We sell low-cost outdoor gadgets under our own label to large retail chains, which reopen our prices every year.
They now ask for a folding GPS camera quadcopter for beginners, to stay on the shelf for several seasons.

1. Volume: 60,000 a year. This is a cheap product. Where two ways meet this list, take the cheaper one.
2. Mass: under 250 g ready to fly, with battery and the accessory in item 7, so that the buyer stays in the lightest legal class.
3. Flight: 15 minutes of hover on one charge in still air, without the accessory. At full throttle it must lift at least twice its take-off weight.
4. Stowing: it folds by hand, without tools. Folded, and not counting the propeller blades, it must fit 160 × 115 × 55 mm.
5. Strength: the arms stay open at full throttle. A level push of 10 N at any motor, against the open position, must do no damage. Nor must a landing on one corner at twice the take-off weight.
6. Camera: 1080p, aimed from the handset anywhere from level to straight down, with no visible shake from the rotors.
7. Accessory: our obstacle sensor head, 15 g, plugs in from above on four pins at 2.54 mm pitch. Most buyers won't own one, so the craft must look finished without it.
8. Battery: comes out without tools, can't be pushed home upside down, and charges outside the craft from a USB-C lead, 5 V 2 A.
9. Use: outdoors in dry weather, 0 to 40 °C.
10. Our plant moulds and assembles small consumer electronics. Our toolroom can manage one side action per mould at most. Assembly is by hand, with seasonal staff and cross-head drivers.

# The design

## What 250 g leaves to spend

The sensor head takes 15 g, so the craft may weigh 235 g. I budget 230 g. Two cells take 62 g and four motors 33 g, which leaves 135 g for everything else. That forces thin mouldings: 1.25 mm walls on the two large shells and 1.1 mm elsewhere.

The load cases, from the brief:

- Hover: 230 g / 4 = 0.56 N per rotor.
- Full throttle: 14,000 rpm against 9,000 in hover gives (14/9)² × 0.56 = 1.4 N per rotor. The motor's reaction torque is 12 mN m.
- Push at a rear motor: 10 N × 73 mm = 730 N mm about the hinge.
- Corner landing: 2 × 245 g = 4.8 N.

## Big rotors that still fold away

| Choice | Option | At the brief's limits | Result |
|---|---|---|---|
| Rotor | 120 mm | 10 W ideal hover power | taken |
| | 76 mm | 16 W, so 11 minutes on the whole charge with the same losses | too short |
| Fold axis | upright | the latch resists 12 mN m | taken |
| | level | thrust loads the latch: 1.4 N × 73 mm = 100 mN m | needs a positive lock |
| Arm levels | front high, rear low | 73 mm arms pass each other | taken |
| | all level, end to end | hinges 71 mm apart leave arms of 26 mm | rotors would hit the body |
| Arm hold | sprung notch | same force every time, nothing to set | taken |
| | clamped friction joint | 240,000 hinges a year to adjust | labour |

The front arm roots have their tops at 36.3 mm above the floor, the rear ones at 17.1 mm. The rear arms fold first, 120° forward. Their blade hubs reach 25.3 mm and pass under the front shoulders at 25.8 mm. That leaves 0.5 mm, which tilt on the post and warp can use up; a tolerance sum must settle it. The front arms then fold 103° back. Folded, the front motor seats set the width: 2 × (40.3 + 9.5) = 100 mm.

## Holding an arm open with a strip of steel

Each arm turns on a 6 mm post moulded into the main body. One 12 mm screw runs up through the post into the top shell, so it reinforces the post and closes the body as well.

A spring leaf, 0.5 × 3 mm, drops its nose into a notch in the arm's knuckle. The notches lie 2.5° beyond the stops, so the leaf keeps pressing the arm on its stop with about 26 mN m, twice the motor's peak torque. About 1 N at the motor folds it. An O-ring under the knuckle, squeezed from 1.5 to 1.2 mm, takes up the play.

The 10 N push is the hard case. The rear stop bears only about 7.3 mm from the hinge axis, so it sees 730 / 7.3 = 100 N. The front stops, at 6.8 mm, see 725 / 6.8 = 107 N; their feet are still to be worked out. A solid pad therefore backs each open stop. A land on the arm is drafted to touch high up, where the knuckle is a solid slab and the stop is thick. At the rear, a peg of the top shell also holds the pad's top.

In a corner landing the far edge of a rear motor seat gives 4.8 N × 82 mm = 394 N mm. At the post's foot, less the screw's hole (20.9 mm³), that is 19 MPa, under half of what ABS bears, without counting the screw.

## Power for fifteen minutes

Hover takes 38 W, and 15 minutes of it is 9.5 Wh. Two 1.5 Ah cells in series hold 11.1 Wh, so the flight uses 86%.

The 1503 motors turn 2,400 rpm per volt. That is 17,800 rpm unloaded at 7.4 V, which leaves room for 14,000 under load. Each draws 3 A at most. The whole craft peaks at 14 A, against 15 A contacts, a 20 A fuse and cells good for 22 A.

The blades swing on shoulder screws and fling themselves straight when they spin, so they give way when they strike something.

## A pack that goes in one way

The battery slides into a tunnel from the tail. Chamfers on the tunnel's upper corners refuse it upside down. The play is 0.4 mm on each side and narrows to 0.13 mm in the throat, which centres the pack before the contacts meet. A sprung tongue in its floor drops into a window of the belly cover. The protection board, charger and USB-C socket are in the pack, so it charges on its own.

## Keeping rotor shake out of the picture

The head tilts on two trunnions, turned by a 2 g servo that gives 20 mN m at peak. Even 6 g held 5 mm off the axis needs only 0.3 mN m.

Bracket, servo and head, about 12 g, hang on four bellows of about 0.14 N/mm each. They swing at √(560 / 0.012) / 2π = 34 Hz. The rotors hover at 150 Hz, so about a twentieth of the shake gets through.

## Pieces and how they are made

At 60,000 a year, moulds pay for every plastic shape.

| Pieces | Material | Process | What it asks of the shape |
|---|---|---|---|
| Main body, top shell, belly cover | ABS | injection moulding | draft; one slide, for the top shell's tail slot |
| Socket lid, top panel, button, arm covers, bracket, camera shells | ABS | injection moulding | straight pull, 1.1 mm walls |
| Four arms | PA6-GF30 | injection moulding | drawn along the hinge axis, open below |
| Eight blades, two hands | PA6-GF30 | injection moulding | gated at the hub, so fibres run along the blade |
| Battery tray and lid | ABS | injection moulding, ultrasonic weld | 0.3 mm ridge to melt |
| Cell floor | PC V0 sheet | die cutting | flat |
| Detent leaf | stainless spring steel 301 | stamping | one shape for all corners, two of them upside down |
| Main and battery boards | FR4 | etched and assembled | flat, 1 mm thick |

Motors, servo, camera, GPS, video board, cells, dampers, O-rings, plugs and screws are bought.

## Wires through a moving hinge

Three motor wires and two lamp wires pass round each hinge hub inside the knuckle. The front arms add an aerial coax. A window in the knuckle's skirt clears them through the whole fold, and loops in the body give up to 10 mm of slack. All four motors are wired alike; the drivers set the direction of rotation.

## Building and mending it

1. Hang the camera bracket under the nose. Fit the video board and GPS.
2. Lower O-rings and finished arms onto the posts, and the leaves into their slots.
3. Push three plugs onto the video board, then screw in the main board and plug in the other leads from above.
4. Lower the top shell and drive six screws from below, then fit the belly cover.
5. Slide in the battery and fit the blades.

All screws have cross heads. A blade changes with one screw. The battery case is welded, so a pack is replaced whole.

## Check against the brief

| Need | Verdict |
|---|---|
| Cheap, 60,000 a year | not costed; four different arm moulds are the price of this fold; moulds and bought parts must be quoted before release |
| Under 250 g with the head | 245 g estimated; to be weighed, with only 5 g to spare |
| 15 minutes | to be tested; 86% of the charge by calculation |
| Twice its weight in lift | to be tested; 2.42 × 230 / 245 = 2.3 by calculation |
| Folded 160 × 115 × 55 mm | met: about 142 × 100 × 47 mm |
| Arms open at full throttle | to be tested; 26 against 12 mN m |
| 10 N at a motor | to be tested; I estimate that the rear stop's foot begins to yield at about 11.5 N, and sooner at 40 °C; work out that and the front stops' feet, and thicken any foot that yields below 10 N |
| Corner landing | to be tested; 19 MPa in the post |
| Camera, level to straight down | met: 1080p module, 0 to 90° between stops |
| No visible shake | to be tested |
| Sensor head | met: four-way socket at 2.54 mm pitch under a snap-on lid |
| Battery | met: no tools; turned over, it stands 0.9 mm too high for the chamfers; USB-C, 5 V 2 A |
| Dry, 0 to 40 °C | to be tested hot; cold cells give less, so the flight time at 0 °C must be worked out; the vents are open, so no rain |
| One side action, cross-head drivers | met: one slide, in the top shell's mould, and cross heads throughout; the pack also needs soldering and an ultrasonic welder, which your plant has yet to confirm |

The rear stop is the weakest place worked out so far. With its blades on, the folded craft is about 155 mm wide. The rear blades turn only some 20 mm above the floor, so it needs a clear surface for take-off. For grass, longer legs and feet must lift the craft, for which the folded height leaves only 8 mm, or you must agree to a launch pad; that question is open.

design.py (build123d, millimetres) builds the pieces and their assembly, and ends with product, the parts list, where each made piece names the folder of its shop programs. Its other words: bodies: what moves as one, the first standing still; joins: how the copies of a body hold; joints: a tree, each at 0 in the pose drawn; stops: copies that meet at the end of a range; cables: drawn only; order: each copy with the way it comes from, and how far; show: about six seconds of the product at work; bends: pressed aside as the other moves; limbs: a latch, tab or flap that bends as part of its piece; yearly: how many are made in a year; spec: the ratings, loads, sizes and flows of such a product; drives: what moves each axis; tools: tool points with their payload; balances: it walks, flies, swims or balances. Part 1 of 3:

FILE: design.py
"""Folding GPS camera quadcopter. x to its right, y toward the nose, z up from the floor."""

import functools
import math
from collections import namedtuple

from build123d import *


# ---------------------------------------------------------------- sizes
# Outlines are corners (x, y, radius) of the right half, from the tail to the nose.

SHELL, WALL, RIB, DRAFT = 1.25, 1.1, 1.0, 1.0  # walls of the two large shells, of all other mouldings, and ribs

# Thread-forming screws, TAPPING 1.7x5, 1.7x7 and 1.7x12
BOSS_D, PILOT_D, PILOT_DEPTH, CLEAR_D, HEAD_ROOM_D, HEAD_ROOM = 3.4, 1.4, 4.8, 2.0, 3.5, 1.6
SHORT_SCREW, LONG_SCREW, HINGE_SCREW = 5, 7, 12  # the longest runs through the whole of a hinge post and reinforces it

# Seam between top shell and main body: low at the tail, high at the nose
SEAM_REAR, SEAM_FRONT, SEAM_RAMP = 17.4, 36.6, (-8, 12)

# Top shell
SPINE_Z, SPINE_DRAFT = 41, 4
SPINE = [(13.2, -53, 0), (17, -28.4, 6), (19.5, -25, 2), (20.9, 5, 0), (21.9, 45, 0)]
TAIL_Y, TAIL_R, TAIL_DRAFT = -49.4, 100, 8.5
WING = [(19.5, 6, 0), (23.2, 24, 12), (34.4, 37.5, 4.5), (31.9, 47, 10), (29.5, 75, 1.5), (17.1, 90.3, 1.5), (0, 93, 80)]
WING_EDGE = 37.7
# y, height at the middle, crest (x, z), foot of the band (x, z)
ROOF = [(-52, 39.7, 11.5, 39.2, 22, 36.0), (-34, 43.8, 12.3, 43.2, 22, 39.3), (-16, 46.0, 13.2, 45.4, 22, 40.6),
        (2, 46.9, 13.8, 46.3, 22, 41.2), (20, 47.0, 14.6, 46.3, 21.9, 41.8), (38, 46.4, 15.3, 45.6, 21.5, 42.3),
        (56, 45.3, 15.9, 44.4, 21.3, 42.0), (74, 43.2, 16.6, 42.3, 21.5, 40.7), (94, 39.7, 17.3, 39, 22, 38)]
WING_FALL, BAND_BULGE = 0.3, 0.3
SHOULDER = [(9.6, -45, 0), (18, -48.5, 3), (27, -42.5, 22), (35.6, -33.4, 2.5), (36.6, -19.6, 3), (22.3, -11, 5), (20, 3, 0), (9.6, 3, 0)]
SHOULDER_TOP, SHOULDER_TILT, SHOULDER_EDGE_R = (17, -30, 28.6), (0.27, -0.06, 1), 1.2
BLEND = [(-50, 14.6, 0.3), (-29, 20.2, 3.0), (-8, 20.3, 2.4)]  # y, x of the wall, rise
GILL = [(15.7, -44.2, 0.3), (16.95, -44.2, 0.3), (20.9, -28.6, 0.5), (18.7, -29.4, 0.5)]
GILL_FLOOR = ((-46, 27.1), (-27, 29.0))
LIP_Z, LIP_HALF, LIP_GAP = (39.8, 39.1), 12.6, 1.0  # air slot under the tail's lip
PANEL = [(11.5, -40, 4), (13, -2.2, 0.5)]
PANEL_SEAT = ((-60, 44.4), (-1.4, 45.8))
PANEL_FLARE = [(40.6, -5.6), (42.2, -2.5), (43.8, -0.9), (46.2, -0.3)]
PANEL_PEGS, PANEL_PEG_D = (-10, -32), 2.0
LID = [(13.7, -1.7, 1.2), (15.4, 5, 15), (12.3, 37.6, 12)]
LID_PLATE = [(13.7, -1.3, 1.2), (14.9, 5, 15), (11.9, 37.6, 11.6)]  # leaves a gap for a fingernail on each side
WELL_Z, HOOK_Y, HOOK_W, HOOK_LENGTH, BARB = 43.2, 10, 4.0, 8, 0.45
NAIL_NOTCH, NAIL_LEDGE = (5, 13), 45.3  # under the edge of the lid, ahead of each hook
BUTTON_Y, BUTTON_D, BUTTON_SEAT, BUTTON_TRAVEL = 46.7, 11.2, 43.4, 0.25
FLANGE_D, FLANGE_GAP, FOAM_T = 14.2, 1.0, 1.5  # a soft foam ring keeps the button on its switch with 0.2 N, an eighth of what trips it

# Main body
KEEL_Z = 4.6
KEEL = [(20.9, -36, 0), (21.9, -8, 0), (21.4, 26, 10), (18, 35, 8), (18, 54.5, 4)]
TUB = [(17.3, -48.4, 0), *SHOULDER[2:5], (15, -6.7, 0)]
TUB_TUCK = [(KEEL_Z, 5.5), (9, 1.8), (12.5, 0.4), (19, -0.1)]
TRAY_Z, CEILING_Z, CEILING_RAMP = 25.8, 29.5, (52, 57)
TRAY_FOOT = [(19, 6, 0), (22.9, 24.5, 12), (33.4, 37, 4.5), (31.2, 46, 10), (25, 72.5, 4), (15.5, 86.5, 4), (0, 88.5, 70)]
TUNNEL_HALF, TUNNEL_TOP, TUNNEL_END, HOOD_START = 16.2, 24.9, 25, -43
THROAT_HALF, THROAT_RAMP = 15.9, (10, 18)  # the tunnel narrows and centres the battery before the blades meet it
KEY, KEY_PLAY = 1.65, 0.45  # chamfers on the tunnel's upper corners, which refuse a battery upside down
BAY = (11.4, 32, 47.8)  # opening under the video board
NOSE_SCREW, NOSE_SEAT = (11.5, 84.3), 33.6

# Belly cover
BELLY_Z = 2
BELLY = [(18, -43.5, 2), (24.2, -36, 3), (24.2, -23, 3), (20.5, -17, 3), (20.1, 25.5, 8), (16.8, 34.5, 6), (16.8, 53.3, 3)]
BELLY_SCREWS = [(20.2, -29.2), (12, 48.6)]
VENT_W, VENT_PITCH, VENT_COUNT, VENT_ROWS, VENT_LENGTH = 1.2, 2.6, 7, (-12, 12), 21
RAIL_X, FEET = 11.5, [(14, -38), (12.5, 41)]

# Arms, in their own frame: origin on the hinge at the top of the root, x toward the motor.
# rim, skew and stays belong to the body: the pocket's lower edge, the detent leaf's slant, and (x, x, length) of the walls beyond its two ends.
Arm = namedtuple("Arm", "pivot top angle fold length half belly seat seat_low ramp step window relief rim skew stays")
FRONT = Arm(pivot=(26.5, 41.5), top=36.3, angle=24, fold=-103, length=72.5, half=4.3, belly=-10.7, seat=-1.1,
            seat_low=-10.7, ramp=(16.5, 23.5), step=(19.7, 14.7), window=(78, 235), relief=0, rim=28.2, skew=0, stays=((17.35, 32, SHELL), (17.35, 24, SHELL)))
REAR = Arm(pivot=(27, -29.2), top=17.1, angle=-31, fold=120, length=73, half=5.2, belly=-10.0, seat=-3.4,
           seat_low=-11.4, ramp=(9, 16), step=(13.4, 21), window=(60, 228), relief=1.6, rim=6.8, skew=-4, stays=((17, 26, SHELL), (19.4, 21.6, 6)))
ROOT_H, KNUCKLE_R, KNUCKLE_ROOM, CREST, SEAT_R, GUSSET = 7.8, 7, 7.3, 1.2, 9.4, 20
ROOT_POCKET = (4.8, 7.5, 1.7, 1.5)  # in the top of a front root: from, to, half width, depth
POST_D, POST_PLAY, HUB_D, POST_SOCKET, POCKET_LEAN, STOP_LEAN, SLAB = 6, 0.2, 8.2, 3.1, 3, 0.5, 3.3  # the slab is the solid top of a knuckle
LAND_W = 2.3  # a land on each root leans toward the open stop, so that the slab bears first, on the stop's thick top
STOP_PEG, STOP_PEG_D, STOP_PEG_H = (26.4, -39), 2.4, 2.5  # a peg of the top shell holds the top of each rear open stop
O_RING_CORD, O_RING_ROOM = 1.5, 1.2  # ORING 6x1.5, squeezed 20%, presses each knuckle against the top shell's ribs
# Detent: the nose of a leaf spring bears on the lip of a V-notch, with 6 N there and 13 N on the round. The notches lie beyond the stops,
# so the cam presses the arm on its stop with 0.026 N m, and friction holds it there too; about 1 N at the motor folds it
LEAF_T, LEAF_W, LEAF_SPANS, LEAF_SEAT, LEAF_BACK = 0.5, 3, (13, 17), 1.3, 7.4  # LEAF_BACK: from the hinge's axis, unbent
NOSE_ANGLE, NOSE_R, NOSE_FLAT = 30, 3.5, LEAF_T
NOTCH_BOTTOM, NOTCH_HALF, NOTCH_R, NOTCH_PAST, NOTCH_LEAD = 5.2, 15, 1.2, 2.5, 0.8  # radius, degrees, rounding, degrees past the stop, lead-in
GUIDE_AT, GUIDE_D = (18.3, 43.6), 1.7  # a pin that keeps a front arm's wires within their window as it folds
COVER_SCREWS, LAMP_X, PLUG_SLOT = (28, 54), 45, (-7.4, 2.9, 4.2)  # the slot in the seat passes the motor's plug
TAB = (33, 41.6, 3)
LEG_TOP, LEG_FOOT, LEG_OUT, LEG_CORE = (5.8, 9), (2.8, 7.4), (3.2, 3.8), 19
AERIAL = (0.5, 3.4, 24)  # a quarter wave at 2.4 GHz on its laminate, half a wave at 5 GHz

# Motors: 1503 outrunner, origin on the seat
BELL_D, BELL_TOP, BELL_SKIRT, BRIDGE_T, BRIDGE_W, BRIDGE_HUB_D, WINDOW_D = 18, 6.8, 0.6, 1.6, 5.2, 7.2, 14.2
CAP_SEAM, SEAM_GROOVE = 0.9, 0.15  # where the cap meets the steel ring, below the top
BLADE_THREAD = 2  # M2, one diameter deep, through a raised pad of the bridge
PAD_H = BLADE_THREAD - BRIDGE_T
BASE_D, BASE_SINK, MOUNT_PCD, SHAFT_D = 15, 1.8, 10, 1.5  # three M1.6 on the circle
STATOR_D, STATOR_Z, SLOTS, POLES = 15, (1.3, 4.1), 9, 12

# Blades: origin on the pivot, on the bell's pad
BLADE_PIVOT, BLADE_HUB_D, BLADE_HUB_H, BLADE_SPLIT, BLADE_PLAY = 5, 6.4, 4.4, 2.2, 0.2
BLADE_SWING = (-126.9, 130.3)  # of an anticlockwise blade from straight out, until it meets its fellow
SHOULDER_D, BLADE_HEAD_D, BLADE_HEAD_H, BLADE_HUB_R = 2.5, 4.6, 0.8, 0.4
TRAILING_T, TAPER = 0.25, 1.0  # the trailing edge, and the length over which the section closes on it
NOSE_SHARE, CAMBER, STATIONS = 0.2, 0.04, (0, 0.02, 0.07, 0.15, 0.26, 0.38, 0.52, 0.66, 0.79, 0.9, 1)  # as shares of the chord
# radius, trailing edge, leading edge, pitch angle, thickness
BLADE = [(1.6, -2.7, 2.7, 11, 1.9), (8, -5.3, 4.7, 16.5, 1.5), (16, -7.4, 6.0, 17.5, 1.3), (25, -8.3, 6.4, 16, 1.2),
         (35, -7.9, 6.0, 14, 1.1), (45, -6.2, 4.8, 12, 1.0), (55, -3.3, 2.7, 10, 0.85)]
BLADE_TIP_R = 1.5

# The four corners: arm, side, turn of the rotor (1 anticlockwise), heading of the bridge and of the two blades at rest
Corner = namedtuple("Corner", "name arm side spin bridge blades")
CORNERS = [Corner("front right", FRONT, 1, 1, 103, (-6, -171)), Corner("front left", FRONT, -1, -1, 64, (32, -41)),
           Corner("rear right", REAR, 1, -1, 40, (14, -111)), Corner("rear left", REAR, -1, 1, 20, (-19, -103))]

# Battery
PACK_HALF, PACK_Z, PACK_NOSE = 15.9, (3.35, 24.75), 24.8
PACK_TAIL = [(3, -43.6), (7.5, -47.6), (12.5, -49.2), (SEAM_REAR, TAIL_Y), (25, -48.0)]  # z, y
GRIP_HALF, GRIP_TOP, GRIP_Y, LID_END = 13.8, 12.5, -45, -46.9
GRIP_HOLLOW = 2.5  # in the grip's ceiling, behind a lip that a fingertip hooks
WELD_RIDGE = (0.5, 0.3)  # base and height of the energy director on the tray's rim
TONGUE_HALF, TONGUE_ROOT, TONGUE_TIP, TONGUE_T = 9.5, -24, -39, 1.5  # it tapers from TONGUE_T to the wall's thickness, and lets go at 8 to 11 N
CATCH_LENGTH, CATCH_Z, CATCH_PLAY = 6, 2.2, 0.4
THUMB_HALF, THUMB_RIBS = 5.8, [(-38.9, 0.8), (-36.4, 1.2), (-33.9, 1.6)]  # y, z: the thumb lifts the catch and draws the pack by them
CELL, CELL_REAR, CELL_Z = (28, 57, 8), -43.6, 6.5  # the pouch, without its sealed terrace
TERRACE, CELL_TAB, TAB_X, TAB_SLOT = (25, 3, 0.6), (3.6, 3, 0.2), 10, (4.2, 0.6)
CELL_FLOOR_T, FLOOR_RIBS = 0.8, (4, 11.5)  # a sheet on ribs carries the cells, shuts the tongue's slot and stops the tongue
CELL_PAD = (24, 8, 1.6)  # one at each end, which leaves the middle of the cells 1.1 to swell
BULKHEAD_Y = CELL_REAR + CELL[1] + 0.3
PACK_BOARD, PACK_BOARD_AT, GUIDE_X = (28, 19, 1), (0, 17.6, 13.95), 12.8  # the board stands in grooves of tray and lid
USB, USB_Z, CHARGE_LAMP = (8.94, 3.26, 6.8), 6.8, (8, 21)  # USB-C socket, the height of its middle, and the lamp's slot in the floor
CONTACT, CONTACT_PITCH, CONTACT_BLADE = (12, 5), 5.4, (0.6, 4, 2.8)
SOCKET_HALF, SOCKET_DEPTH, EAR_HALF, EAR_Y, EAR_TOP = 6.5, 6.2, 8.8, (26.5, 27.9), 23  # the socket's ears stand in channels of the main body

# Camera
TILT_AT = (0, 72, 17)
HEAD, HEAD_FRONT, HEAD_BACK, HEAD_SCREW, LENS_D, TRUNNION_D = (18, 15), 10, -6, (5.6, 3.7), 7, 6
LENS_SEAT, SPLINE_D, SPLINE_FLATS = 3, 3.9, 3.2
DOWEL_D, DOWEL_LENGTH, SPIGOT = 1.3, 2.4, 0.8  # pins that register the head's shells; depth to which the bracket's bosses enter its lower half
LUG_X, LUG_T, STOP_T = (-13.4, -11.2), 2.0, 1.8
SERVO_X, SERVO_Y, SERVO_H = (11.5, 22.7), (-10.4, 3.1), 6.2
BRACKET = [(24.2, -16.2, 3), (24.2, 9.5, 4), (9.4, 9.5, 1.5), (9.4, -9.6, 1)]
BRACKET_TOP, BRACKET_LOW, BRACKET_SCREWS, LEAD_HOLE = 8.3, -6, [(14, 6.2), (-14, 6.2), (0, -12.9)], (12.5, -12.9)
DAMPERS, DAMPER_NECK, LEAD_SLOT = [(19, -9), (19, 4)], 2.4, (5.6, 3.4)  # the slot passes the servo's plug
DAMPER_D, DAMPER_WALL = 7.4, 0.5

# Boards
BOARD = [(13.6, -38, 1.5), (14.6, -26, 1), (17, -22, 1), (17, 53, 2), (10.2, 53, 1), (9.6, 50.8, 1)]
BOARD_Z, BOARD_T, BOARD_HOLE = 29.4, 1.0, 2.2
BOARD_SCREWS = [(10.5, -34.5), BELLY_SCREWS[1]]
MOTOR_SOCKETS = [(14.4, 20.5), (-14.4, 20.5), (14.4, -15), (-14.4, -15)]
LAMP_SOCKETS = [(9, 34.4), (-9, 34.4), (13.8, -3), (-13.8, -3)]
GPS_SOCKET, SERVO_SOCKET, VIDEO_SOCKET, AERIAL_SOCKET, HEAD_SOCKET = (-7.5, 40.6), (1.2, 40.6), (8.8, 40.6), (-14.2, 35.2), (0, 6)
GYRO, BAROMETER, SUPPLY_Y = (0, 12.5), (-7.2, 47), 28.6
GPS_AT, GPS_SCREW_X = (0, 69, 35.4), 11.5
VIDEO_AT, VIDEO_SCREW_X, VIDEO_LENGTH, MODULE_T = (0, 38.9, 10.4), 13.4, 14.2, 0.8
VIDEO_INLET, CAMERA_INLET, AERIAL_INLET = (7.2, 43.8), (-7.2, 43.8), (9, 34.3)  # sockets on the video board

# Wires
PHASE_D, SIGNAL_D, COAX_D, BEND = 0.8, 0.5, 0.8, 3.6  # BEND: radius in diameters
WIRE_TOP, WIRE_PITCH, WRAP_R, RISER_X, LOOP_Z = -3.75, 0.82, 4.8, 18.4, 41
BUNDLE = [(46.5, 31.8), (45.6, 31.75), (45.9, 30.9), (45, 30.9)]  # y, z of three phases and the coax, under a front leaf and ahead of the guide pin
COAX_LOOP = (27.5, 38.5)  # y, z of the far corner of the left coax's slack, which the fold draws on

FAR = 150


# ---------------------------------------------------------------- tools of the trade
def slope(degrees):
    return math.tan(math.radians(degrees))


def polar(radius, degrees):
    return radius * math.cos(math.radians(degrees)), radius * math.sin(math.radians(degrees))


def both(half):
    """A whole outline from its right half."""
    return [*half, *((-x, y, r) for x, y, r in reversed(half) if x)]


def pair(*points):
    """Points and their mirror images."""
    return [(side * p[0], *p[1:]) for p in points for side in (1, -1)]


def oblong(x0, x1, y0, y1, radius=0):
    return [(x0, y0, radius), (x1, y0, radius), (x1, y1, radius), (x0, y1, radius)]


def outline(corners, inset=0.0, z=0.0):
    """The wire through anticlockwise corners, with their radii, moved inward by inset."""
    points, runs = [Vector(x, y, z) for x, y, _ in corners], []
    for k, (p, (_, _, radius)) in enumerate(zip(points, corners)):
        a, b = (p - points[k - 1]).normalized(), (points[(k + 1) % len(points)] - p).normalized()
        turn = math.atan2(a.cross(b).Z, a.dot(b))
        p += Vector(-a.Y - b.Y, a.X + b.X) * (inset / (1 + a.dot(b)))
        r = max(radius - inset * math.copysign(1, turn), 0.2) if radius else 0
        reach = r * math.tan(abs(turn) / 2)
        runs.append((p - a * reach, p + (b - a).normalized() * (r / math.cos(turn / 2) - r), p + b * reach) if r else (p,))
    edges = []
    for run, following in zip(runs, runs[1:] + runs[:1]):
        edges += [Edge.make_three_point_arc(*run)] if len(run) == 3 else []
        edges.append(Edge.make_line(run[-1], following[0]))
    return Wire(edges)


def stack(corners, levels, ruled=True):
    """A solid through one outline at several (height, inset)."""
    return Solid.make_loft([outline(corners, inset, z) for z, inset in levels], ruled)


def drafted(corners, z0, z1, inset=0.0, draft=DRAFT):
    """An outline drawn from z0 to z1, narrowing on the way."""
    return stack(corners, [(z0, inset), (z1, inset + abs(z1 - z0) * slope(draft))])


def peg(at, d, z0, z1, draft=DRAFT):
    """A round boss or hole, d across at z0 and narrowing toward z1."""
    height = abs(z1 - z0)
    plane = Plane((at[0], at[1], z0), x_dir=(1, 0, 0), z_dir=(0, 0, math.copysign(1, z1 - z0)))
    return Solid.make_cone(d / 2, d / 2 - height * slope(draft), height, plane) if draft else Solid.make_cylinder(d / 2, height, plane)


def block(x0, x1, y0, y1, z0, z1):
    return Solid.make_box(x1 - x0, y1 - y0, z1 - z0, Plane((x0, y0, z0)))


def rib(x0, x1, y0, y1, tip, root):
    """A rib that has the given sizes at its tip and widens toward its root."""
    return drafted(oblong(x0, x1, y0, y1), tip, root, draft=-0.6)


def under(profile, along="y"):
    """All that lies under a line of (y, z), or of (x, z), which runs on level at both ends."""
    points = [(-FAR, profile[0][1]), *profile, (FAR, profile[-1][1]), (FAR, -FAR), (-FAR, -FAR)]
    if along == "y":
        return Solid.extrude(Face(Wire.make_polygon([(-FAR, u, z) for u, z in points])), (2 * FAR, 0, 0))
    return Solid.extrude(Face(Wire.make_polygon([(u, -FAR, z) for u, z in points])), (0, 2 * FAR, 0))


def lowered(profile, by):
    return [(u, z - by) for u, z in profile]


def with_mirror(shape):
    return [shape, shape.mirror(Plane.YZ)]


def screw_well(at, face, seat, wall):
    """A counterbore from the outer face at z = face up to the screw's seat, grown by wall."""
    return peg(at, HEAD_ROOM_D + 2 * wall, seat + wall, face - 1, -DRAFT)


def boss(at, tip, root, depth=PILOT_DEPTH):
    """A screw boss with its pilot hole open at the tip."""
    way = math.copysign(1, root - tip)
    return peg(at, BOSS_D, tip, root, -DRAFT), peg(at, PILOT_D, tip, tip + way * depth)


def add_bosses(places, tip, root, depth=PILOT_DEPTH):
    bosses, pilots = zip(*(boss(at, tip, root, depth) for at in places))
    add(list(bosses))
    add(list(pilots), mode=Mode.SUBTRACT)


# ---------------------------------------------------------------- skin of the body
@functools.cache
def below_seam():
    return under(list(zip(SEAM_RAMP, (SEAM_REAR, SEAM_FRONT))))


@functools.cache
def roof(wall=0.0):
    """All under the crowned back, its two sloping bands and the wings."""
    sections = []
    for y, middle, x1, z1, x2, z2 in ROOF:
        right = [(x1, z1), ((x1 + x2) / 2, (z1 + z2) / 2 + BAND_BULGE), (x2, z2), (40, z2 - (40 - x2) * WING_FALL), (40, 2)]
        r, l = ([Vector(side * (x - 0.2 * wall), y, z - 1.03 * wall) for x, z in right] for side in (1, -1))
        sections.append(Wire([Edge.make_three_point_arc(l[0], (0, y, middle - wall), r[0]), Edge.make_three_point_arc(*r[:3]),
                              *(Edge.make_line(a, b) for a, b in zip((*r[2:], l[4], l[3]), (*r[3:], l[4], l[3], l[2]))),
                              Edge.make_three_point_arc(*l[2::-1])]))
    return Solid.make_loft(sections)


def tail(wall, level=SEAM_REAR):
    """The cone that rounds the tail and leans it forward."""
    return peg((0, TAIL_Y + TAIL_R), 2 * (TAIL_R - wall + (level - 10) * slope(TAIL_DRAFT)), 10, 52, TAIL_DRAFT)


def shoulder_height(x, y):
    return SHOULDER_TOP[2] - SHOULDER_TILT[0] * (x - SHOULDER_TOP[0]) - SHOULDER_TILT[1] * (y - SHOULDER_TOP[1])


def shoulder(wall):
    """The low right shoulder over the rear hinge, with its soft edge and its blend into the side."""
    flank = lambda inset: drafted(SHOULDER, 14, 34, inset - (SEAM_REAR - 14) * slope(TAIL_DRAFT), TAIL_DRAFT)
    top = Plane(Vector(SHOULDER_TOP) - Vector(0, 0, 1.04 * wall), z_dir=SHOULDER_TILT)
    form = flank(wall).split(top, Keep.BOTTOM)
    if wall:
        return form
    crown = form.faces().sort_by(Axis.Z)[-1]
    form = form.fillet(SHOULDER_EDGE_R, [e for e in crown.edges() if e.center().X > SHOULDER[0][0] + 3 and e.center().Y < SHOULDER[-1][1] - 2])
    sections = []
    for y, x, rise in BLEND:
        foot, high = shoulder_height(x + 5, y), shoulder_height(x, y) + rise
        a, b = Vector(x + 5, y, foot - 0.1), Vector(x, y, high)
        rest = [b, Vector(x - 4, y, high), Vector(x - 4, y, foot - 0.6), Vector(x + 5, y, foot - 0.6), a]
        sections.append(Wire([Edge.make_three_point_arc(a, (a + b) / 2 - Vector(0.16, 0, 0.2) * rise, b), *(Edge.make_line(p, q) for p, q in zip(rest, rest[1:]))]))
    return form + (Solid.make_loft(sections) & flank(0.5))


@functools.cache
def upper_form(wall=0.0):
    """The top shell's skin, or a surface that far inside it."""
    spine = drafted(both(SPINE), 12, 50, wall - (SPINE_Z - 12) * slope(SPINE_DRAFT), SPINE_DRAFT) & tail(wall)
    edge = WING_EDGE - 0.4 * wall
    wings = stack(both(WING), [(30, wall - 0.25), (edge, wall + 0.05), (edge + 6.3, wall + 6.3), (51, wall + 6.6)])
    back = roof(wall) + stack(both(PANEL), [(z - wall, inset + wall) for z, inset in PANEL_FLARE], ruled=False)
    back -= block(-30, 30, -70, PANEL_SEAT[1][0] + wall, 30, 60) - under(lowered(PANEL_SEAT, wall))
    back -= drafted(both(LID), WELL_Z - wall, 50, -wall, -DRAFT)
    gill = drafted(GILL, 24, 33, -wall, -DRAFT) - under(lowered(GILL_FLOOR, 0.9 * wall))
    if not wall:  # a land on the gill's lip, which would else be a feather edge
        gill += drafted(GILL, 24, 33, -0.45, -DRAFT) - under(lowered(GILL_FLOOR, -0.6))
    return ((spine + wings) & back) + with_mirror(shoulder(wall) - gill)


def tunnel(wall):
    """The battery's tunnel, grown by wall."""
    plan = [(TUNNEL_HALF, -FAR, 0), (TUNNEL_HALF, THROAT_RAMP[0], 0), (THROAT_HALF, THROAT_RAMP[1], 0), (THROAT_HALF, TUNNEL_END, 0)]
    return drafted(both(plan), TUNNEL_TOP + wall, -FAR / 5, -wall, -DRAFT)


def gable(play):
    """All under the two chamfers that key the battery, that much lower."""
    ridge = TUNNEL_HALF + TUNNEL_TOP - KEY - play
    return under([(-ridge, 0), (0, ridge), (ridge, 0)], "x")


def hood():
    """The stretch in which the tunnel stands up into the top shell."""
    return drafted(oblong(-30, 30, HOOD_START, 40), SEAM_REAR - 1, 40, draft=3)


def post_levels(arm):
    """Heights of a hinge post: the O-ring's seat, the screw's seat, the socket's floor, the top."""
    top = arm.top + 0.03
    return arm.top - ROOT_H - O_RING_ROOM, top - POST_SOCKET - WALL - HINGE_SCREW + LONG_SCREW, top - POST_SOCKET, top


@functools.cache
def lower_form(wall=0.0):
    """The main body's skin, or a surface that far inside it."""
    keel = stack(both(KEEL), [(KEEL_Z + wall, 1.2 + 0.6 * wall), (KEEL_Z + 2 + 0.4 * wall, wall + 0.2), (39, wall - 0.4)])
    tub = stack(both(TUB), [(z + wall * (k == 0), inset + wall * (0.5 if k == 0 else 1.05)) for k, (z, inset) in enumerate(TUB_TUCK)])
    tray = Solid.make_loft([outline(both(TRAY_FOOT), wall, TRAY_Z), outline(both(WING), wall + 0.1, SEAM_FRONT - 1), outline(both(WING), wall - 0.3, 40)], True)
    tray -= under([(y - 0.4 * wall, z + wall) for y, z in zip(CEILING_RAMP, (TRAY_Z, CEILING_Z))])
    return keel + tub + tray


def beside_root(arm, x0, x1, *beyond):
    """An oblong along the flank of the root that meets the open stop, with its sides that far beyond it."""
    return oblong(x0, x1, *sorted(-math.copysign(1, arm.fold) * (arm.half - arm.relief + y) for y in beyond))


def pocket(arm):
    """The room in which the right arm swings; its two ends are the stops. The open one stands nearly upright, and bears first at its thick top."""
    way = math.copysign(1, arm.fold)
    ends = [(arm.angle, -way, arm.half - arm.relief), (arm.angle + arm.fold, way, arm.half)]
    (a, b), (c, d) = ([Vector(*polar(reach, angle)) + Vector(*polar(side * half, angle + 90)) for reach in (3, 19)] for angle, side, half in ends)
    corners = [(p.X, p.Y, 0) for p in (Vector(), a, b, Vector(*polar(30, arm.angle + arm.fold / 2)), d, c)][::int(way)]
    room, sill = drafted(corners, arm.rim, arm.top + 8, draft=-POCKET_LEAN), arm.top - ROOT_H - 0.4
    room -= Rot(0, 0, arm.angle) * drafted(beside_root(arm, 0, 25, 0, 5), arm.rim, arm.top + 8, draft=STOP_LEAN)
    if sill > arm.rim:  # the wall stands up under the arm's root
        room -= Solid.make_cone(arm.ramp[1], arm.ramp[0], sill - arm.rim + 0.1, Plane.XY.offset(arm.rim - 0.1))
    return Pos(*arm.pivot) * (room + peg((0, 0), 2 * KNUCKLE_ROOM, sill, arm.top + 8, -STOP_LEAN))


def leaf_frame(arm):
    """On the back of the right detent leaf, behind its nose and level with the arm's top; x points to the hinge."""
    return Pos(*arm.pivot, arm.top) * Rot(0, 0, arm.skew) * Pos(-LEAF_BACK, 0)


def leaf_rests(arm):
    """Where along it the leaf rests on its stays; the longer span lies toward the body's middle."""
    way = math.copysign(1, arm.fold)
    return -way * LEAF_SPANS[0], way * LEAF_SPANS[1]


def leaf_slot(arm):
    """The leaf's room: a seat at each end, and space to bend between them."""
    (y0, y1), ledge = sorted(leaf_rests(arm)), -LEAF_W - 0.1
    seats = block(0, 2, y0 - LEAF_SEAT - 0.2, y1 + LEAF_SEAT + 0.2, ledge, 2)
    return leaf_frame(arm) * (seats + block(-0.6, 2, y0 + 0.2, y1 - 0.2, ledge, 2))


def leaf_stays(arm):
    """A pillar behind each end of the right leaf, and a wall beyond it."""
    stays, floor = [], KEEL_Z + WALL / 2
    for rest, (x0, x1, length) in zip(leaf_rests(arm), arm.stays):
        (x, y, _), way = (leaf_frame(arm) * Pos(0, rest)).position, math.copysign(1, rest)
        end = y + way * (LEAF_SEAT + 0.2)
        stays += [rib(x0, x + LEAF_T, *sorted((y, end + way * 0.3)), arm.top, floor), rib(x0, x1, *sorted((end, end + way * length)), arm.top, floor)]
    return (stays[0] + stays[1:]) & lower_form(SHELL / 2)


def socket_notch():
    return drafted(oblong(-SOCKET_HALF - 0.2, SOCKET_HALF + 0.2, TUNNEL_END - CONTACT_BLADE[1] - 1, EAR_Y[0] + 0.5), SEAM_REAR - CONTACT[1] / 2 - 0.6, 28, draft=-3)


def socket_channel():
    """The right channel on the tunnel's end wall, into which an ear of the battery socket drops"""
    x, y, top, floor = EAR_HALF + 0.2, EAR_Y[1] + 0.15, EAR_TOP - 1, KEEL_Z + WALL / 2
    return rib(x, x + SHELL, TUNNEL_END + 0.9, y + SHELL, top, floor) + rib(SOCKET_HALF + 0.4, x + SHELL, y, y + SHELL, top, floor)


def battery_mouth():
    return drafted(oblong(-TUNNEL_HALF, TUNNEL_HALF, -60, HOOD_START + 1), TUNNEL_TOP, 10, draft=-3)


def lip_slot():
    """Air slot under the lip of the tail."""
    top, bottom = ([Vector(x, -70, z - drop) for x, z in ((-LIP_HALF, LIP_Z[1]), (0, LIP_Z[0]), (LIP_HALF, LIP_Z[1]))] for drop in (0, LIP_GAP))
    edges = [Edge.make_three_point_arc(*top), Edge.make_line(top[2], bottom[2]), Edge.make_three_point_arc(*bottom), Edge.make_line(bottom[0], top[0])]
    return Solid.extrude(Face(Wire(edges)), (0, 27, 0))


def hook_frame():
    """On the lid's edge, at its right hook; x points outward."""
    (x0, y0, _), (x1, y1, _) = LID_PLATE[1:]
    lean = math.atan2(x0 - x1, y1 - y0)
    return Pos(x0 - (HOOK_Y - y0) * math.tan(lean), HOOK_Y) * Rot(0, 0, math.degrees(lean))


def hook_taper(inner):
    """A hook is wider at its root than at its tip."""
    return drafted(oblong(inner, 3, -HOOK_W / 2, HOOK_W / 2), WELL_Z - HOOK_LENGTH - 2.2, WELL_Z + 1, draft=-3)


def nail_notches():
    return with_mirror(hook_frame() * drafted(oblong(-1.9, 0.5, *NAIL_NOTCH), NAIL_LEDGE, WELL_Z - 0.5, draft=-3))


def hinge_screws():
    """Places of the screws in the posts, with the heights of their seats and of the place where the shells meet."""
    return [(at, *post_levels(arm)[1:3]) for arm in (FRONT, REAR) for at in pair(arm.pivot)]


def nose_screws():
    return [(at, NOSE_SEAT - WALL, NOSE_SEAT) for at in pair(NOSE_SCREW)]


# ---------------------------------------------------------------- body pieces
def make_top_shell():
    with BuildPart() as inner:  # bosses, thrust ribs and the button's collar
        for at, _, meet in hinge_screws() + nose_screws():
            add(peg(at, BOSS_D - 0.1, meet, 45, -DRAFT))
        for arm in (FRONT, REAR):
            (x, y), tip = arm.pivot, post_levels(arm)[3]
            cross = rib(x - KNUCKLE_R - 1.5, x + 12, y - SHELL / 2, y + SHELL / 2, tip, tip + 13) + rib(x - SHELL / 2, x + SHELL / 2, y - 17, y + 17, tip, tip + 13)
            relief = block(x - 3, x + 13, y - 18, y + 18, tip - 1, tip + 0.3) - block(x - 4, x + 4.5, y - 4.5, y + 4.5, tip - 2, tip + 1)
            add(with_mirror(cross - relief))  # it runs to the walls, touches only the knuckle, and shuts the detent leaf in
        tip = REAR.top - STOP_PEG_H
        add([peg(at, STOP_PEG_D, tip, 30, -0.5) & peg(at, STOP_PEG_D - 0.5, tip, 31, -30) for at in pair(STOP_PEG)])
        add(peg((0, BUTTON_Y), FLANGE_D, BUTTON_SEAT, 48, -DRAFT))
        add(with_mirror(rib(1.05, 1.05 + WALL, BUTTON_Y + FLANGE_D / 2 + 0.3, BUTTON_Y + FLANGE_D / 2 + 2.3, BUTTON_SEAT - FLANGE_GAP - SHELL - 0.4, 48)))  # fork of the button's key
        add(with_mirror(hook_frame() * rib(0, SHELL, -HOOK_W / 2 - 0.5, HOOK_W / 2 + 0.5, WELL_Z - HOOK_LENGTH, WELL_Z)))  # the lid's hooks catch under these
        add(upper_form(SHELL / 2), mode=Mode.INTERSECT)
    with BuildPart() as shell:
        add(upper_form())
        add(upper_form(SHELL), mode=Mode.SUBTRACT)
        add(below_seam(), mode=Mode.SUBTRACT)
        add(inner.part)
        add([peg(at, PILOT_D, meet, meet + LONG_SCREW - WALL + 0.5, 0.5) for at, _, meet in hinge_screws() + nose_screws()], mode=Mode.SUBTRACT)
        add([battery_mouth(), lip_slot()], mode=Mode.SUBTRACT)
        add(peg((0, BUTTON_Y), BUTTON_D + 0.5, BUTTON_SEAT - 1, 48, 0), mode=Mode.SUBTRACT)
        # in the well: the window of the sensor head's socket and the slots of the lid's hooks
        with Locations((*HEAD_SOCKET, WELL_Z - WALL / 2)):
            Box(11, 3.2, 2 * WALL, mode=Mode.SUBTRACT)
        add(with_mirror(hook_frame() * block(-2.3, -0.06, -HOOK_W / 2 - 0.9, HOOK_W / 2 + 0.9, WELL_Z - 1.5, WELL_Z + 0.5)), mode=Mode.SUBTRACT)
        add([peg((0, y), PANEL_PEG_D + 0.2, 42.5, 47, 0) for y in PANEL_PEGS], mode=Mode.SUBTRACT)
    return shell.part


def body_wells(wall):
    """Counterbores under the hinge posts and the nose, grown by wall."""
    wells = [peg(at, HEAD_ROOM_D + 2 * wall, post_levels(arm)[1] + wall, arm.rim - 5, -0.5) for arm in (FRONT, REAR) for at in pair(arm.pivot)]
    return wells + [screw_well(at, CEILING_Z, NOSE_SEAT - WALL, wall) for at in pair(NOSE_SCREW)]


def hinge_webs():
    """Under the right posts: a thicker floor in front; behind, ribs to the walls, a tie and a fence beside the wires; and a solid pad behind each open stop"""
    (x, y), ring, below_leaf = REAR.pivot, post_levels(REAR)[0], REAR.top - LEAF_W - 0.6
    tunnel_wall, fence, tie = TUNNEL_HALF + 0.9, REAR.stays[1][0], y - KNUCKLE_ROOM - 0.3
    webs = [Pos(x, y) * Rot(0, 0, angle) * rib(0, reach, -0.8, 0.8, ring, KEEL_Z) for angle, reach in ((90, 14), (180, x - tunnel_wall), (240, 9))]
    webs.append(rib(x - 4, x + 9, tie - 0.3, y + 3, ring, KEEL_Z))
    webs.append(rib(tunnel_wall, x + 6, tie - SHELL, tie, below_leaf, KEEL_Z))
    webs.append(rib(STOP_PEG[0] - STOP_PEG_D / 2 - SHELL, x + 8, tie - 8, y - 5.5, REAR.top, KEEL_Z))
    webs.append(rib(fence, fence + SHELL, y + KNUCKLE_ROOM, y + LEAF_SPANS[1] + 1, below_leaf, KEEL_Z))
    webs.append(rib(tunnel_wall, fence + 0.5, y + LEAF_SPANS[1], y + LEAF_SPANS[1] + SHELL, ring, KEEL_Z))
    x, y = FRONT.pivot
    pad = rib(KEEL[3][0] + 1, x + 9, y - 9, y + 9, post_levels(FRONT)[0], TRAY_Z)
    buttress = rib(x + 1.8, x + 7, y + 4.5, y + 11, FRONT.rim - 0.1, TRAY_Z) + rib(x + 1, x + 7, y + 6, y + LEAF_SPANS[0] + 2, FRONT.top - 0.1, TRAY_Z)
    return webs[0] + webs[1:] + pad + buttress


def make_main_body():
    floor, deck = KEEL_Z + WALL / 2, TUNNEL_TOP + WALL / 2
    with BuildPart() as body:
        add(lower_form())
        add(below_seam(), mode=Mode.INTERSECT)
        add(tunnel(SHELL) & hood() & tail(1.6))
        towers = [peg(at, HEAD_ROOM_D + 2 * SHELL, NOSE_SEAT, CEILING_Z - 1, -DRAFT) for at in pair(NOSE_SCREW)]
        add(lower_form(SHELL) - tunnel(SHELL) - towers, mode=Mode.SUBTRACT)
        add(tunnel(0) & gable(0), mode=Mode.SUBTRACT)
        add(with_mirror(hinge_webs() & lower_form(SHELL / 2)))
        # hinges: pocket, post on its ring, and the two stays that hold the detent leaf
        for arm, foot in ((FRONT, TRAY_Z + WALL / 2), (REAR, floor)):
            ring, _, socket, top = post_levels(arm)
            add(with_mirror(pocket(arm)), mode=Mode.SUBTRACT)
            for at in pair(arm.pivot):
                add(peg(at, POST_D + 2 * O_RING_CORD, ring, foot, -DRAFT) & lower_form(SHELL / 2))
                add([peg(at, POST_D + 0.02, ring - 0.1, top, 0.5) & peg(at, POST_D - 0.6, top, ring - 1, -30), peg(at, POST_D + 1, ring - 0.1, ring + 0.5, 45)])
                add(peg(at, BOSS_D + 0.1, socket, top + 1, -DRAFT), mode=Mode.SUBTRACT)
            add(with_mirror(leaf_stays(arm)))
            add(with_mirror(leaf_slot(arm)), mode=Mode.SUBTRACT)
        add([peg(at, STOP_PEG_D + 0.15, REAR.top - 2 * STOP_PEG_H, SEAM_REAR + 1, -0.5) for at in pair(STOP_PEG)], mode=Mode.SUBTRACT)  # it also cores the pad
        add([peg(at, GUIDE_D, FRONT.top - LEAF_W - 0.5, TRAY_Z + WALL / 2, -0.5) for at in pair(GUIDE_AT)])
        add(body_wells(0), mode=Mode.SUBTRACT)
        add([peg(at, CLEAR_D, seat - 1, meet + 0.5, 0) for at, seat, meet in hinge_screws() + nose_screws()], mode=Mode.SUBTRACT)
        # bosses and rests of the main board, the battery socket, the two modules and the belly cover
        add([peg(at, BOSS_D, BOARD_Z, deck, -DRAFT) for at in pair(BOARD_SCREWS[0])])
        add([peg(at, PILOT_D, BOARD_Z, TUNNEL_TOP - 1) for at in pair(BOARD_SCREWS[0])], mode=Mode.SUBTRACT)
        add(with_mirror(rib(TUNNEL_HALF - 0.8, TUNNEL_HALF + 0.5, 6, 12, BOARD_Z, deck)))
        x, y = BOARD_SCREWS[1]
        for middle, start, tip in ((x, y, TRAY_Z), (-x, y, TRAY_Z), (0, BAY[2] + 0.5, BOARD_Z)):  # the middle rib bears the push on the button
            add(rib(middle - SHELL / 2, middle + SHELL / 2, start, KEEL[-1][1] - 0.4, tip, KEEL_Z) & lower_form(SHELL / 2))
        add(with_mirror(socket_channel()))
        add_bosses(pair(BOARD_SCREWS[1]), BOARD_Z, floor)
        add_bosses(pair((VIDEO_SCREW_X, VIDEO_AT[1])), VIDEO_AT[2], floor)
        add_bosses(pair((GPS_SCREW_X, GPS_AT[1])), GPS_AT[2], CEILING_Z + WALL / 2)
        add([peg(at, BOSS_D, REAR.top - ROOT_H - 0.5, floor, -DRAFT) for at in pair(BELLY_SCREWS[0])])
        add([boss(at, KEEL_Z, 10)[1] for at in pair(*BELLY_SCREWS)], mode=Mode.SUBTRACT)
        # openings for the battery socket, the optical flow lens, the dampers and the camera's leads
        add(socket_notch(), mode=Mode.SUBTRACT)
        add(drafted(oblong(-BAY[0], BAY[0], *BAY[1:], 2.5), KEEL_Z - 1, KEEL_Z + WALL + 0.5, draft=0), mode=Mode.SUBTRACT)
        with BuildSketch(Plane((0, TILT_AT[1], CEILING_Z))):
            with Locations(pair(*DAMPERS)):
                Circle(DAMPER_NECK / 2)
            with Locations(pair(LEAD_HOLE)):
                RectangleRounded(*LEAD_SLOT, 0.5)
        extrude(amount=SHELL + 0.3, mode=Mode.SUBTRACT)
    return body.part


def belly_form(wall):
    form = stack(both(BELLY), [(BELLY_Z + wall, 0.7 + 0.7 * wall), (KEEL_Z - 1 + 0.5 * wall, wall + 0.02), (KEEL_Z + wall, wall)])
    return form - [screw_well(at, BELLY_Z, KEEL_Z - WALL, 0.9 * wall) for at in pair(*BELLY_SCREWS)]


def belly_mouth():
    return drafted(oblong(-TUNNEL_HALF - 0.3, TUNNEL_HALF + 0.3, -50, TONGUE_TIP + 1), BELLY_Z + WALL, KEEL_Z + 2, draft=-3)


def make_belly_cover():
    floor = BELLY_Z + WALL
    with BuildPart() as cover:
        add(belly_form(0))
        add(belly_form(WALL) - [peg(at, HEAD_ROOM_D + 2 * RIB, KEEL_Z + 2, BELLY_Z, -DRAFT) for at in pair(*BELLY_SCREWS)], mode=Mode.SUBTRACT)
        add(belly_mouth(), mode=Mode.SUBTRACT)
        add(with_mirror(block(RAIL_X - 0.6, RAIL_X + 0.6, TONGUE_TIP, TUNNEL_END, floor - 0.2, PACK_Z[0] - 0.05)))
        with BuildSketch(Plane.XY.offset(BELLY_Z)):
            with Locations([(0, y) for y in VENT_ROWS]), GridLocations(VENT_PITCH, 0, VENT_COUNT, 1):
                Rectangle(VENT_W, VENT_LENGTH)
            with Locations((0, VIDEO_AT[1] + 8.5), (0, VIDEO_AT[1] - 8.5)), GridLocations(VENT_PITCH, 0, VENT_COUNT, 1):
                Rectangle(VENT_W, 6)
            with Locations(VIDEO_AT[:2]):  # window of the optical flow lens
                Circle(2.8)
            with Locations((0, TONGUE_TIP - CATCH_PLAY)):  # window of the battery's catch, and the notch by which its thumb ribs leave
                Rectangle(2 * TONGUE_HALF + 1.2, CATCH_LENGTH + 3.4, align=(Align.CENTER, Align.MIN))
                Rectangle(2 * THUMB_HALF + 1.2, 2 * CATCH_LENGTH)
            with Locations(pair(*BELLY_SCREWS)):
                Circle(CLEAR_D / 2)
        extrude(amount=KEEL_Z - BELLY_Z, mode=Mode.SUBTRACT)
    return cover.part


def make_socket_lid():
    """The arched cover over the sensor head's socket."""
    catch = WELL_Z - HOOK_LENGTH - 0.03  # the barb leads in at 30 degrees and lets go at 45
    hook = [(-1.3, WELL_Z + 0.5), (-1.3, WELL_Z), (-1.2, catch - 2), (-0.3, catch - 2), (BARB, catch - 0.7), (BARB, catch - BARB), (-0.13, catch + 0.13), (-0.2, WELL_Z), (-0.3, WELL_Z + 0.5)]
    with BuildPart() as lid:
        add(drafted(both(LID_PLATE), WELL_Z, 49, 0.2))
        add(roof(), mode=Mode.INTERSECT)
        add(drafted(both(LID_PLATE), WELL_Z - 1, 49, 0.2 + WALL) & roof(WALL), mode=Mode.SUBTRACT)
        add(nail_notches(), mode=Mode.SUBTRACT)
        barb = Solid.extrude(Face(Wire.make_polygon([(x, -HOOK_W, z) for x, z in hook])), (0, 2 * HOOK_W, 0))
        add(with_mirror(hook_frame() * (barb & hook_taper(-2))))
    return lid.part


def make_top_panel():
    with BuildPart() as panel:
        add(drafted(both(PANEL), 44, 49))
        add(under(lowered(PANEL_SEAT, -WALL)), mode=Mode.INTERSECT)
        add(under(PANEL_SEAT), mode=Mode.SUBTRACT)
        add([peg((0, y), PANEL_PEG_D, 45.8, 43.8) for y in PANEL_PEGS])
    return panel.part


def make_button():
    """Origin on its axis, at floor level."""
    flange, stem_end = BUTTON_SEAT - FLANGE_GAP - SHELL, BOARD_Z + BOARD_T + 1.5
    back = lambda wall: Pos(0, -BUTTON_Y) * roof(wall)
    with BuildPart() as button:
        add(peg((0, 0), BUTTON_D, flange + SHELL, 48) & back(0))
        add([peg((0, 0), FLANGE_D, flange, flange + SHELL), block(-0.8, 0.8, 5, FLANGE_D / 2 + 1.8, flange, flange + SHELL)])  # flange and key
        add(peg((0, 0), BUTTON_D - 2, flange, 48) & back(1.2), mode=Mode.SUBTRACT)
        add(peg((0, 0), 2.2, stem_end, 45.2, -0.6))  # stem and its four ribs
        with PolarLocations(0, 2, angular_range=180):
            add(Solid.make_loft([outline(oblong(-a, a, -b, b), z=z) for a, b, z in ((2, WALL / 2, stem_end + 0.3), (3.4, WALL / 2 + 0.12, 45))], True))
        add(peg((0, 0), 6.6, 44, 48, -DRAFT) - back(0.2), mode=Mode.SUBTRACT)  # finger dish
    return button.part


# ---------------------------------------------------------------- arms
def underside(arm, lift=0.0):
    """All below the arm's lower edge, raised by lift."""
    line = [(arm.ramp[0], -ROOT_H), (arm.ramp[1], arm.belly)]
    line += [(arm.length - 14, arm.belly), (arm.length - 9, arm.seat_low)] if arm.seat_low != arm.belly else []
    return under(lowered(line, -lift), "x")


def arm_plan(arm, inset, top, seat_top):
    """Beam and motor seat with its gusset, drafted from below."""
    low, h, shift = -14, arm.half, inset - (14 - ROOT_H) * slope(DRAFT)
    near = [(0, arm.relief - h, 0), (8.5, arm.relief - h, 0), (12.5, -h, 0)] if arm.relief else [(0, -h, 0)]
    beam = drafted([*near, (arm.length - 4, -h, 0), (arm.length - 4, h, 0), (0, h, 0)], low, top, shift)
    sections = []
    for z in (low, seat_top):
        r = SEAT_R - shift - (z - low) * slope(DRAFT)
        touch = math.degrees(math.asin(SEAT_R / GUSSET)) + 90
        a, b = (Vector(*polar(r, side * touch), z) + Vector(arm.length, 0) for side in (-1, 1))
        apex = Vector(arm.length - r * GUSSET / SEAT_R, 0, z)
        sections.append(Wire([Edge.make_line(apex, a), Edge.make_three_point_arc(a, (arm.length + r, 0, z), b), Edge.make_line(b, apex)]))
    return beam, Solid.make_loft(sections, True), peg((0, 0), 2 * (KNUCKLE_R - shift), low, min(top, 0))

def arm_room(arm, wall):
    """The cable channel, from the knuckle to under the motor."""
    floor = arm.seat - BASE_SINK - wall
    beam, seat, knuckle = arm_plan(arm, wall, 2, 2)
    rise = max(arm.step) + 2
    ceiling = [(KNUCKLE_R + 1, -SLAB), (KNUCKLE_R + 3.5, -wall - 0.8), (rise - 2, -wall - 0.8), (rise + 2, 0.9 - wall), (arm.length - 12.4, 0.9 - wall), (arm.length - 10.6, floor)]
    return (beam + knuckle + (seat & block(0, FAR, -FAR, FAR, -FAR, floor))) & under(ceiling, "x")


def fan(a, b):
    return [(0, 0, 0), *((*polar(KNUCKLE_R + 2, a + (b - a) * k / 4), 0) for k in range(5))]


def wire_window(arm):
    """The gap in the knuckle's skirt by which the wires leave, wide enough for the whole fold."""
    return drafted(fan(*arm.window), -SLAB, -14, draft=-3) - peg((0, 0), HUB_D + 1, 0, -15, 0)


def notch():
    """A V in the knuckle's rim, along x, with round lips and a lead-in that bends the leaf as it is pushed in."""
    lip, beyond = polar(KNUCKLE_R - 0.1, NOTCH_HALF), polar(KNUCKLE_ROOM, 2 * NOTCH_HALF)
    half = [(*lip, NOTCH_R), (*beyond, 0), (KNUCKLE_R + 1, beyond[1], 0)]
    corners = [(NOTCH_BOTTOM, 0, NOTCH_R), *((x, -y, r) for x, y, r in half), *reversed(half)]
    return stack(corners, [(-SLAB, 0), (-NOTCH_LEAD, 0), (0.1, -NOTCH_LEAD - 0.1)])


def notch_angles(arm):
    """Of the notches that hold the arm open and shut."""
    past = math.copysign(NOTCH_PAST, arm.fold)
    return [180 + arm.skew - angle for angle in (arm.angle - past, arm.angle + arm.fold + past)]


def stop_land(arm):
    """The stretch of the root's flank that bears on the open stop."""
    start = math.sqrt(KNUCKLE_R ** 2 - (arm.half - arm.relief) ** 2) + 0.1
    return drafted(beside_root(arm, start, start + LAND_W, -0.8, 3), -ROOT_H, 0, draft=3)


def tab_notch(arm):
    return drafted(oblong(TAB[0], TAB[1], -arm.half - 0.5, -arm.half + 2), arm.belly + TAB[2], -14, draft=-3)


def mount_holes(arm):
    return [(arm.length + x, y) for x, y in (polar(MOUNT_PCD / 2, 120 * k) for k in range(3))]


@functools.cache
def right_arm(arm):
    beam, seat, knuckle = arm_plan(arm, 0, CREST, arm.seat)
    motor, floor, h = (arm.length, 0), arm.seat - BASE_SINK - WALL, arm.half - (ROOT_H + 0.2) * slope(DRAFT)
    lean = (arm.step[1] - arm.step[0]) / (2 * arm.half)
    middle = sum(arm.step) / 2
    with BuildPart() as part:
        add(beam)
        # crest: a slanted step up from the root, two chamfers, and a hollow end round the bell
        step = [(-9, -9, 0), (middle - 9 * lean, -9, 0), (middle + 9 * lean, 9, 0), (-9, 9, 0)]
        add(drafted(step, 0, 2, 0.6, -45), mode=Mode.SUBTRACT)
        with BuildSketch(Plane.YZ):
            Polygon((h + 1, 0.2), (h + 1, 2), (h - 1.8, 2), (h - 0.02, 0.2), align=None)
            mirror(about=Plane.YZ)
        extrude(amount=arm.length, mode=Mode.SUBTRACT)
        add(Solid.make_cone(SEAT_R + 0.1, SEAT_R + 1.9, 2 - arm.seat, Plane((*motor, arm.seat))), mode=Mode.SUBTRACT)
        add([seat, knuckle])
        # the land, drafted against the flank, meets the open stop at its top
        add(stop_land(arm))
        beyond = drafted(beside_root(arm, 0, 25, (arm.top - arm.rim) * slope(STOP_LEAN), 5), 0, -ROOT_H, draft=-DRAFT)
        add(stop_land(arm) & beyond, mode=Mode.SUBTRACT)
        add(arm_room(arm, WALL), mode=Mode.SUBTRACT)
        add(underside(arm), mode=Mode.SUBTRACT)
        if arm is FRONT:
            x0, x1, half, depth = ROOT_POCKET
            add(drafted(oblong(x0, x1, -half, half, 0.3), -depth, 1, draft=-DRAFT), mode=Mode.SUBTRACT)
            # a floor under the notch that lies over the skirt
            add(drafted(fan(arm.window[1], notch_angles(arm)[1] + 2 * NOTCH_HALF), -SLAB - WALL, -SLAB + 0.5, 0.3, -DRAFT) & peg((0, 0), 2 * KNUCKLE_R - WALL, 0, -ROOT_H, 0))
        # knuckle: hub, bore, wire window, and a detent notch for each end of the swing
        add(peg((0, 0), HUB_D, -ROOT_H, -WALL / 2, -0.5))
        add([peg((0, 0), POST_D + POST_PLAY, -ROOT_H, 1, 0.5), wire_window(arm)], mode=Mode.SUBTRACT)
        add([Rot(0, 0, angle) * notch() for angle in notch_angles(arm)], mode=Mode.SUBTRACT)
        # motor seat: pilot, screw holes, and a slot for the shaft's clip, the leads and their plug
        add(peg(motor, BASE_D + 0.2, arm.seat - BASE_SINK, arm.seat + 1, -DRAFT), mode=Mode.SUBTRACT)
        with BuildSketch(Plane.XY.offset(floor - 0.5)):
            with Locations(mount_holes(arm)):
                Circle(0.95)
            with Locations((arm.length + PLUG_SLOT[0], 0)):
                RectangleRounded(PLUG_SLOT[1] - PLUG_SLOT[0], PLUG_SLOT[2], 0.6, align=(Align.MIN, Align.CENTER))
        extrude(amount=WALL + 1, mode=Mode.SUBTRACT)
        # bosses for the cover, and ribs where it has no skirt
        for angle in (60, -60) if arm is REAR else ():
            add(Pos(*motor) * Rot(0, 0, angle) * rib(6.4, SEAT_R - 0.7, -RIB / 2, RIB / 2, arm.seat_low + WALL, floor + 0.3))
        add_bosses([(x, 0) for x in COVER_SCREWS], arm.belly + HEAD_ROOM + WALL, 0.3)
        if arm is REAR:
            add(tab_notch(arm), mode=Mode.SUBTRACT)
    return part.part


def leg(arm, wall, depth):
    """The landing leg down to that depth under the cover, or its hollow."""
    height, sections = arm.top + arm.belly, []
    for down in (-0.5 - 2 * wall, depth):
        x, w, d = (a + (b - a) * down / height for a, b in (LEG_OUT, *zip(LEG_TOP, LEG_FOOT)))
        sections.append(outline(oblong(arm.length + x - w / 2, arm.length + x + w / 2, -d / 2, d / 2, 1), wall, arm.belly - down))
    return Solid.make_loft(sections, True)


def leg_skirt(arm):
    """A rim that stands up into the motor seat and runs back to the screw, so that the arm takes a knock on the leg"""
    plate, top = arm.belly + WALL, arm.seat - BASE_SINK - WALL - 0.05
    outer, inner = (beam + seat for beam, seat, _ in (arm_plan(arm, WALL + 0.15 + t, 0, 0) for t in (0, WALL)))
    inner = inner.mirror(Plane.XY.offset(-7))  # drafted the other way
    rim = (outer - inner) & under([(arm.length - 11, plate + 2), (arm.length - 8, top)], "x")
    across = rib(arm.length - 0.2, arm.length + RIB, -SEAT_R, SEAT_R, plate + 0.9, arm.belly) & outer
    return (rim + across) & block(COVER_SCREWS[1], FAR, -FAR, FAR, arm.belly + 0.3, 0)


@functools.cache
def right_cover(arm):
    screws = [(x, 0) for x in COVER_SCREWS]
    with BuildPart() as cover:
        add(list(arm_plan(arm, WALL + 0.15, 0, 0)))
        add(peg((0, 0), HUB_D + 0.3, -ROOT_H - 1, 0, 0), mode=Mode.SUBTRACT)  # a ring round the hub shuts the wires into the knuckle
        add(underside(arm, WALL), mode=Mode.INTERSECT)
        add(underside(arm), mode=Mode.SUBTRACT)
        if arm is FRONT:
            add(leg_skirt(arm))
        # screw wells and the lamp's window
        add([peg(at, HEAD_ROOM_D + 2 * RIB, arm.belly + HEAD_ROOM + WALL, arm.belly + 0.5, -DRAFT) for at in screws])
        add([screw_well(at, arm.belly, arm.belly + HEAD_ROOM, 0) for at in screws], mode=Mode.SUBTRACT)
        add([peg(at, CLEAR_D, arm.belly, 0, 0) for at in screws], mode=Mode.SUBTRACT)
        with Locations((LAMP_X, 0, arm.belly)):
            Box(3.6, 2.2, 3 * WALL, mode=Mode.SUBTRACT)
        if arm is FRONT:
            add(leg(arm, 0, arm.top + arm.belly))
            add(leg(arm, WALL, LEG_CORE), mode=Mode.SUBTRACT)
        else:
            x0, x1, edge = TAB[0] + 0.2, TAB[1] - 0.2, -arm.half + 0.1
            add([block(x0, x1, edge, edge + 2, arm.belly, arm.belly + WALL), block(x0, x1, edge, edge + WALL, arm.belly, arm.belly + TAB[2] - 0.2)])
    return cover.part


def left_of(right):
    with BuildPart() as left:
        add(right)
        mirror(about=Plane.XZ, mode=Mode.REPLACE)
    return left.part


def make_front_arm_right():
    return right_arm(FRONT)


def make_front_arm_left():
    return left_of(right_arm(FRONT))


def make_rear_arm_right():
    return right_arm(REAR)


def make_rear_arm_left():
    return left_of(right_arm(REAR))


def make_leg_cover():
    return right_cover(FRONT)


def make_rear_cover_right():
    return right_cover(REAR)


def make_rear_cover_left():
    return left_of(right_cover(REAR))


def leaf_face(x):
    """Corners of the nose on the face that lies x from the leaf's back."""
    flank = (NOSE_R + LEAF_T / 2) * (slope(NOSE_ANGLE / 2) + slope(NOSE_ANGLE)) + NOSE_FLAT
    half = polar(flank, NOSE_ANGLE)[0] + (x - LEAF_T / 2) * slope(NOSE_ANGLE / 2)
    return [(x, -half, NOSE_R + LEAF_T - x), (x + half * slope(NOSE_ANGLE), 0, NOSE_R + x), (x, half, NOSE_R + LEAF_T - x)]


def make_detent_leaf():
    """A spring, held at its ends, whose nose bears on the knuckle. Drawn unbent"""
    y0, y1 = -LEAF_SPANS[0] - LEAF_SEAT, LEAF_SPANS[1] + LEAF_SEAT
    corners = [(0, y0, 0), (LEAF_T, y0, 0), *leaf_face(LEAF_T), (LEAF_T, y1, 0), (0, y1, 0), *reversed(leaf_face(0))]
    with BuildPart() as leaf:
        with BuildSketch():
            add(Face(outline(corners)))
        extrude(amount=LEAF_W / 2, both=True)
        ends = leaf.edges().filter_by(Axis.X).group_by(Axis.Y)
        fillet(ends[0] + ends[-1], 0.4)
    return leaf.part


# ---------------------------------------------------------------- blades
def camber_point(row, share):
    """On the mean line of a blade's section, that share of the chord behind the leading edge."""
    r, trailing, leading, pitch, _ = row
    y = leading + share * (trailing - leading)
    return Vector(r, y, BLADE_SPLIT + y * slope(pitch) + 4 * CAMBER * (leading - trailing) * share * (1 - share))


def aerofoil(row):
    """An elliptic nose, a cambered middle, and a tail that tapers to a fine edge."""
    points, chord = [], row[2] - row[1]
    for k in range(1 - len(STATIONS), len(STATIONS)):
        share = STATIONS[abs(k)]
        nose, taper = max(1 - share / NOSE_SHARE, 0), share * math.exp((share - 1) * chord / TAPER)
        half = (row[4] * math.sqrt(1 - nose ** 2) - (row[4] - TRAILING_T) * taper) / 2
        points.append(camber_point(row, share) + Vector(0, 0, math.copysign(half, k)))
    return Wire([Edge.make_spline(points, parameters=list(range(len(points)))), Edge.make_line(points[-1], points[0])])


@functools.cache
def make_blade_ccw():
    with BuildPart() as hub:
        add([peg((0, 0), BLADE_HUB_D, BLADE_SPLIT, z) for z in (0, BLADE_HUB_H)])
        fillet(hub.edges().sort_by(Axis.Z)[-1], BLADE_HUB_R)
    with BuildPart() as blade:
        add(Solid.make_loft([aerofoil(row) for row in BLADE]))
        tip, trailing, leading = BLADE[-1][:3]
        corners = [(0, -30, 0), (tip - 10, trailing - 4.2, 0), (tip - 0.1, trailing - 0.1, BLADE_TIP_R), (tip - 0.1, leading + 0.1, BLADE_TIP_R), (tip - 10, leading + 3.4, 0), (0, 30, 0)]
        add(Solid.extrude(Face(outline(corners, z=-5)), (0, 0, 15)), mode=Mode.INTERSECT)
        add(hub.part)
        add(peg((0, 0), SHOULDER_D + 0.2, -1, BLADE_HUB_H, 0), mode=Mode.SUBTRACT)
        add(peg((0, 0), BLADE_HEAD_D + 0.3, BLADE_HUB_H - BLADE_HEAD_H - BLADE_PLAY, BLADE_HUB_H, 0), mode=Mode.SUBTRACT)
    return blade.part


def make_blade_cw():
    return left_of(make_blade_ccw())
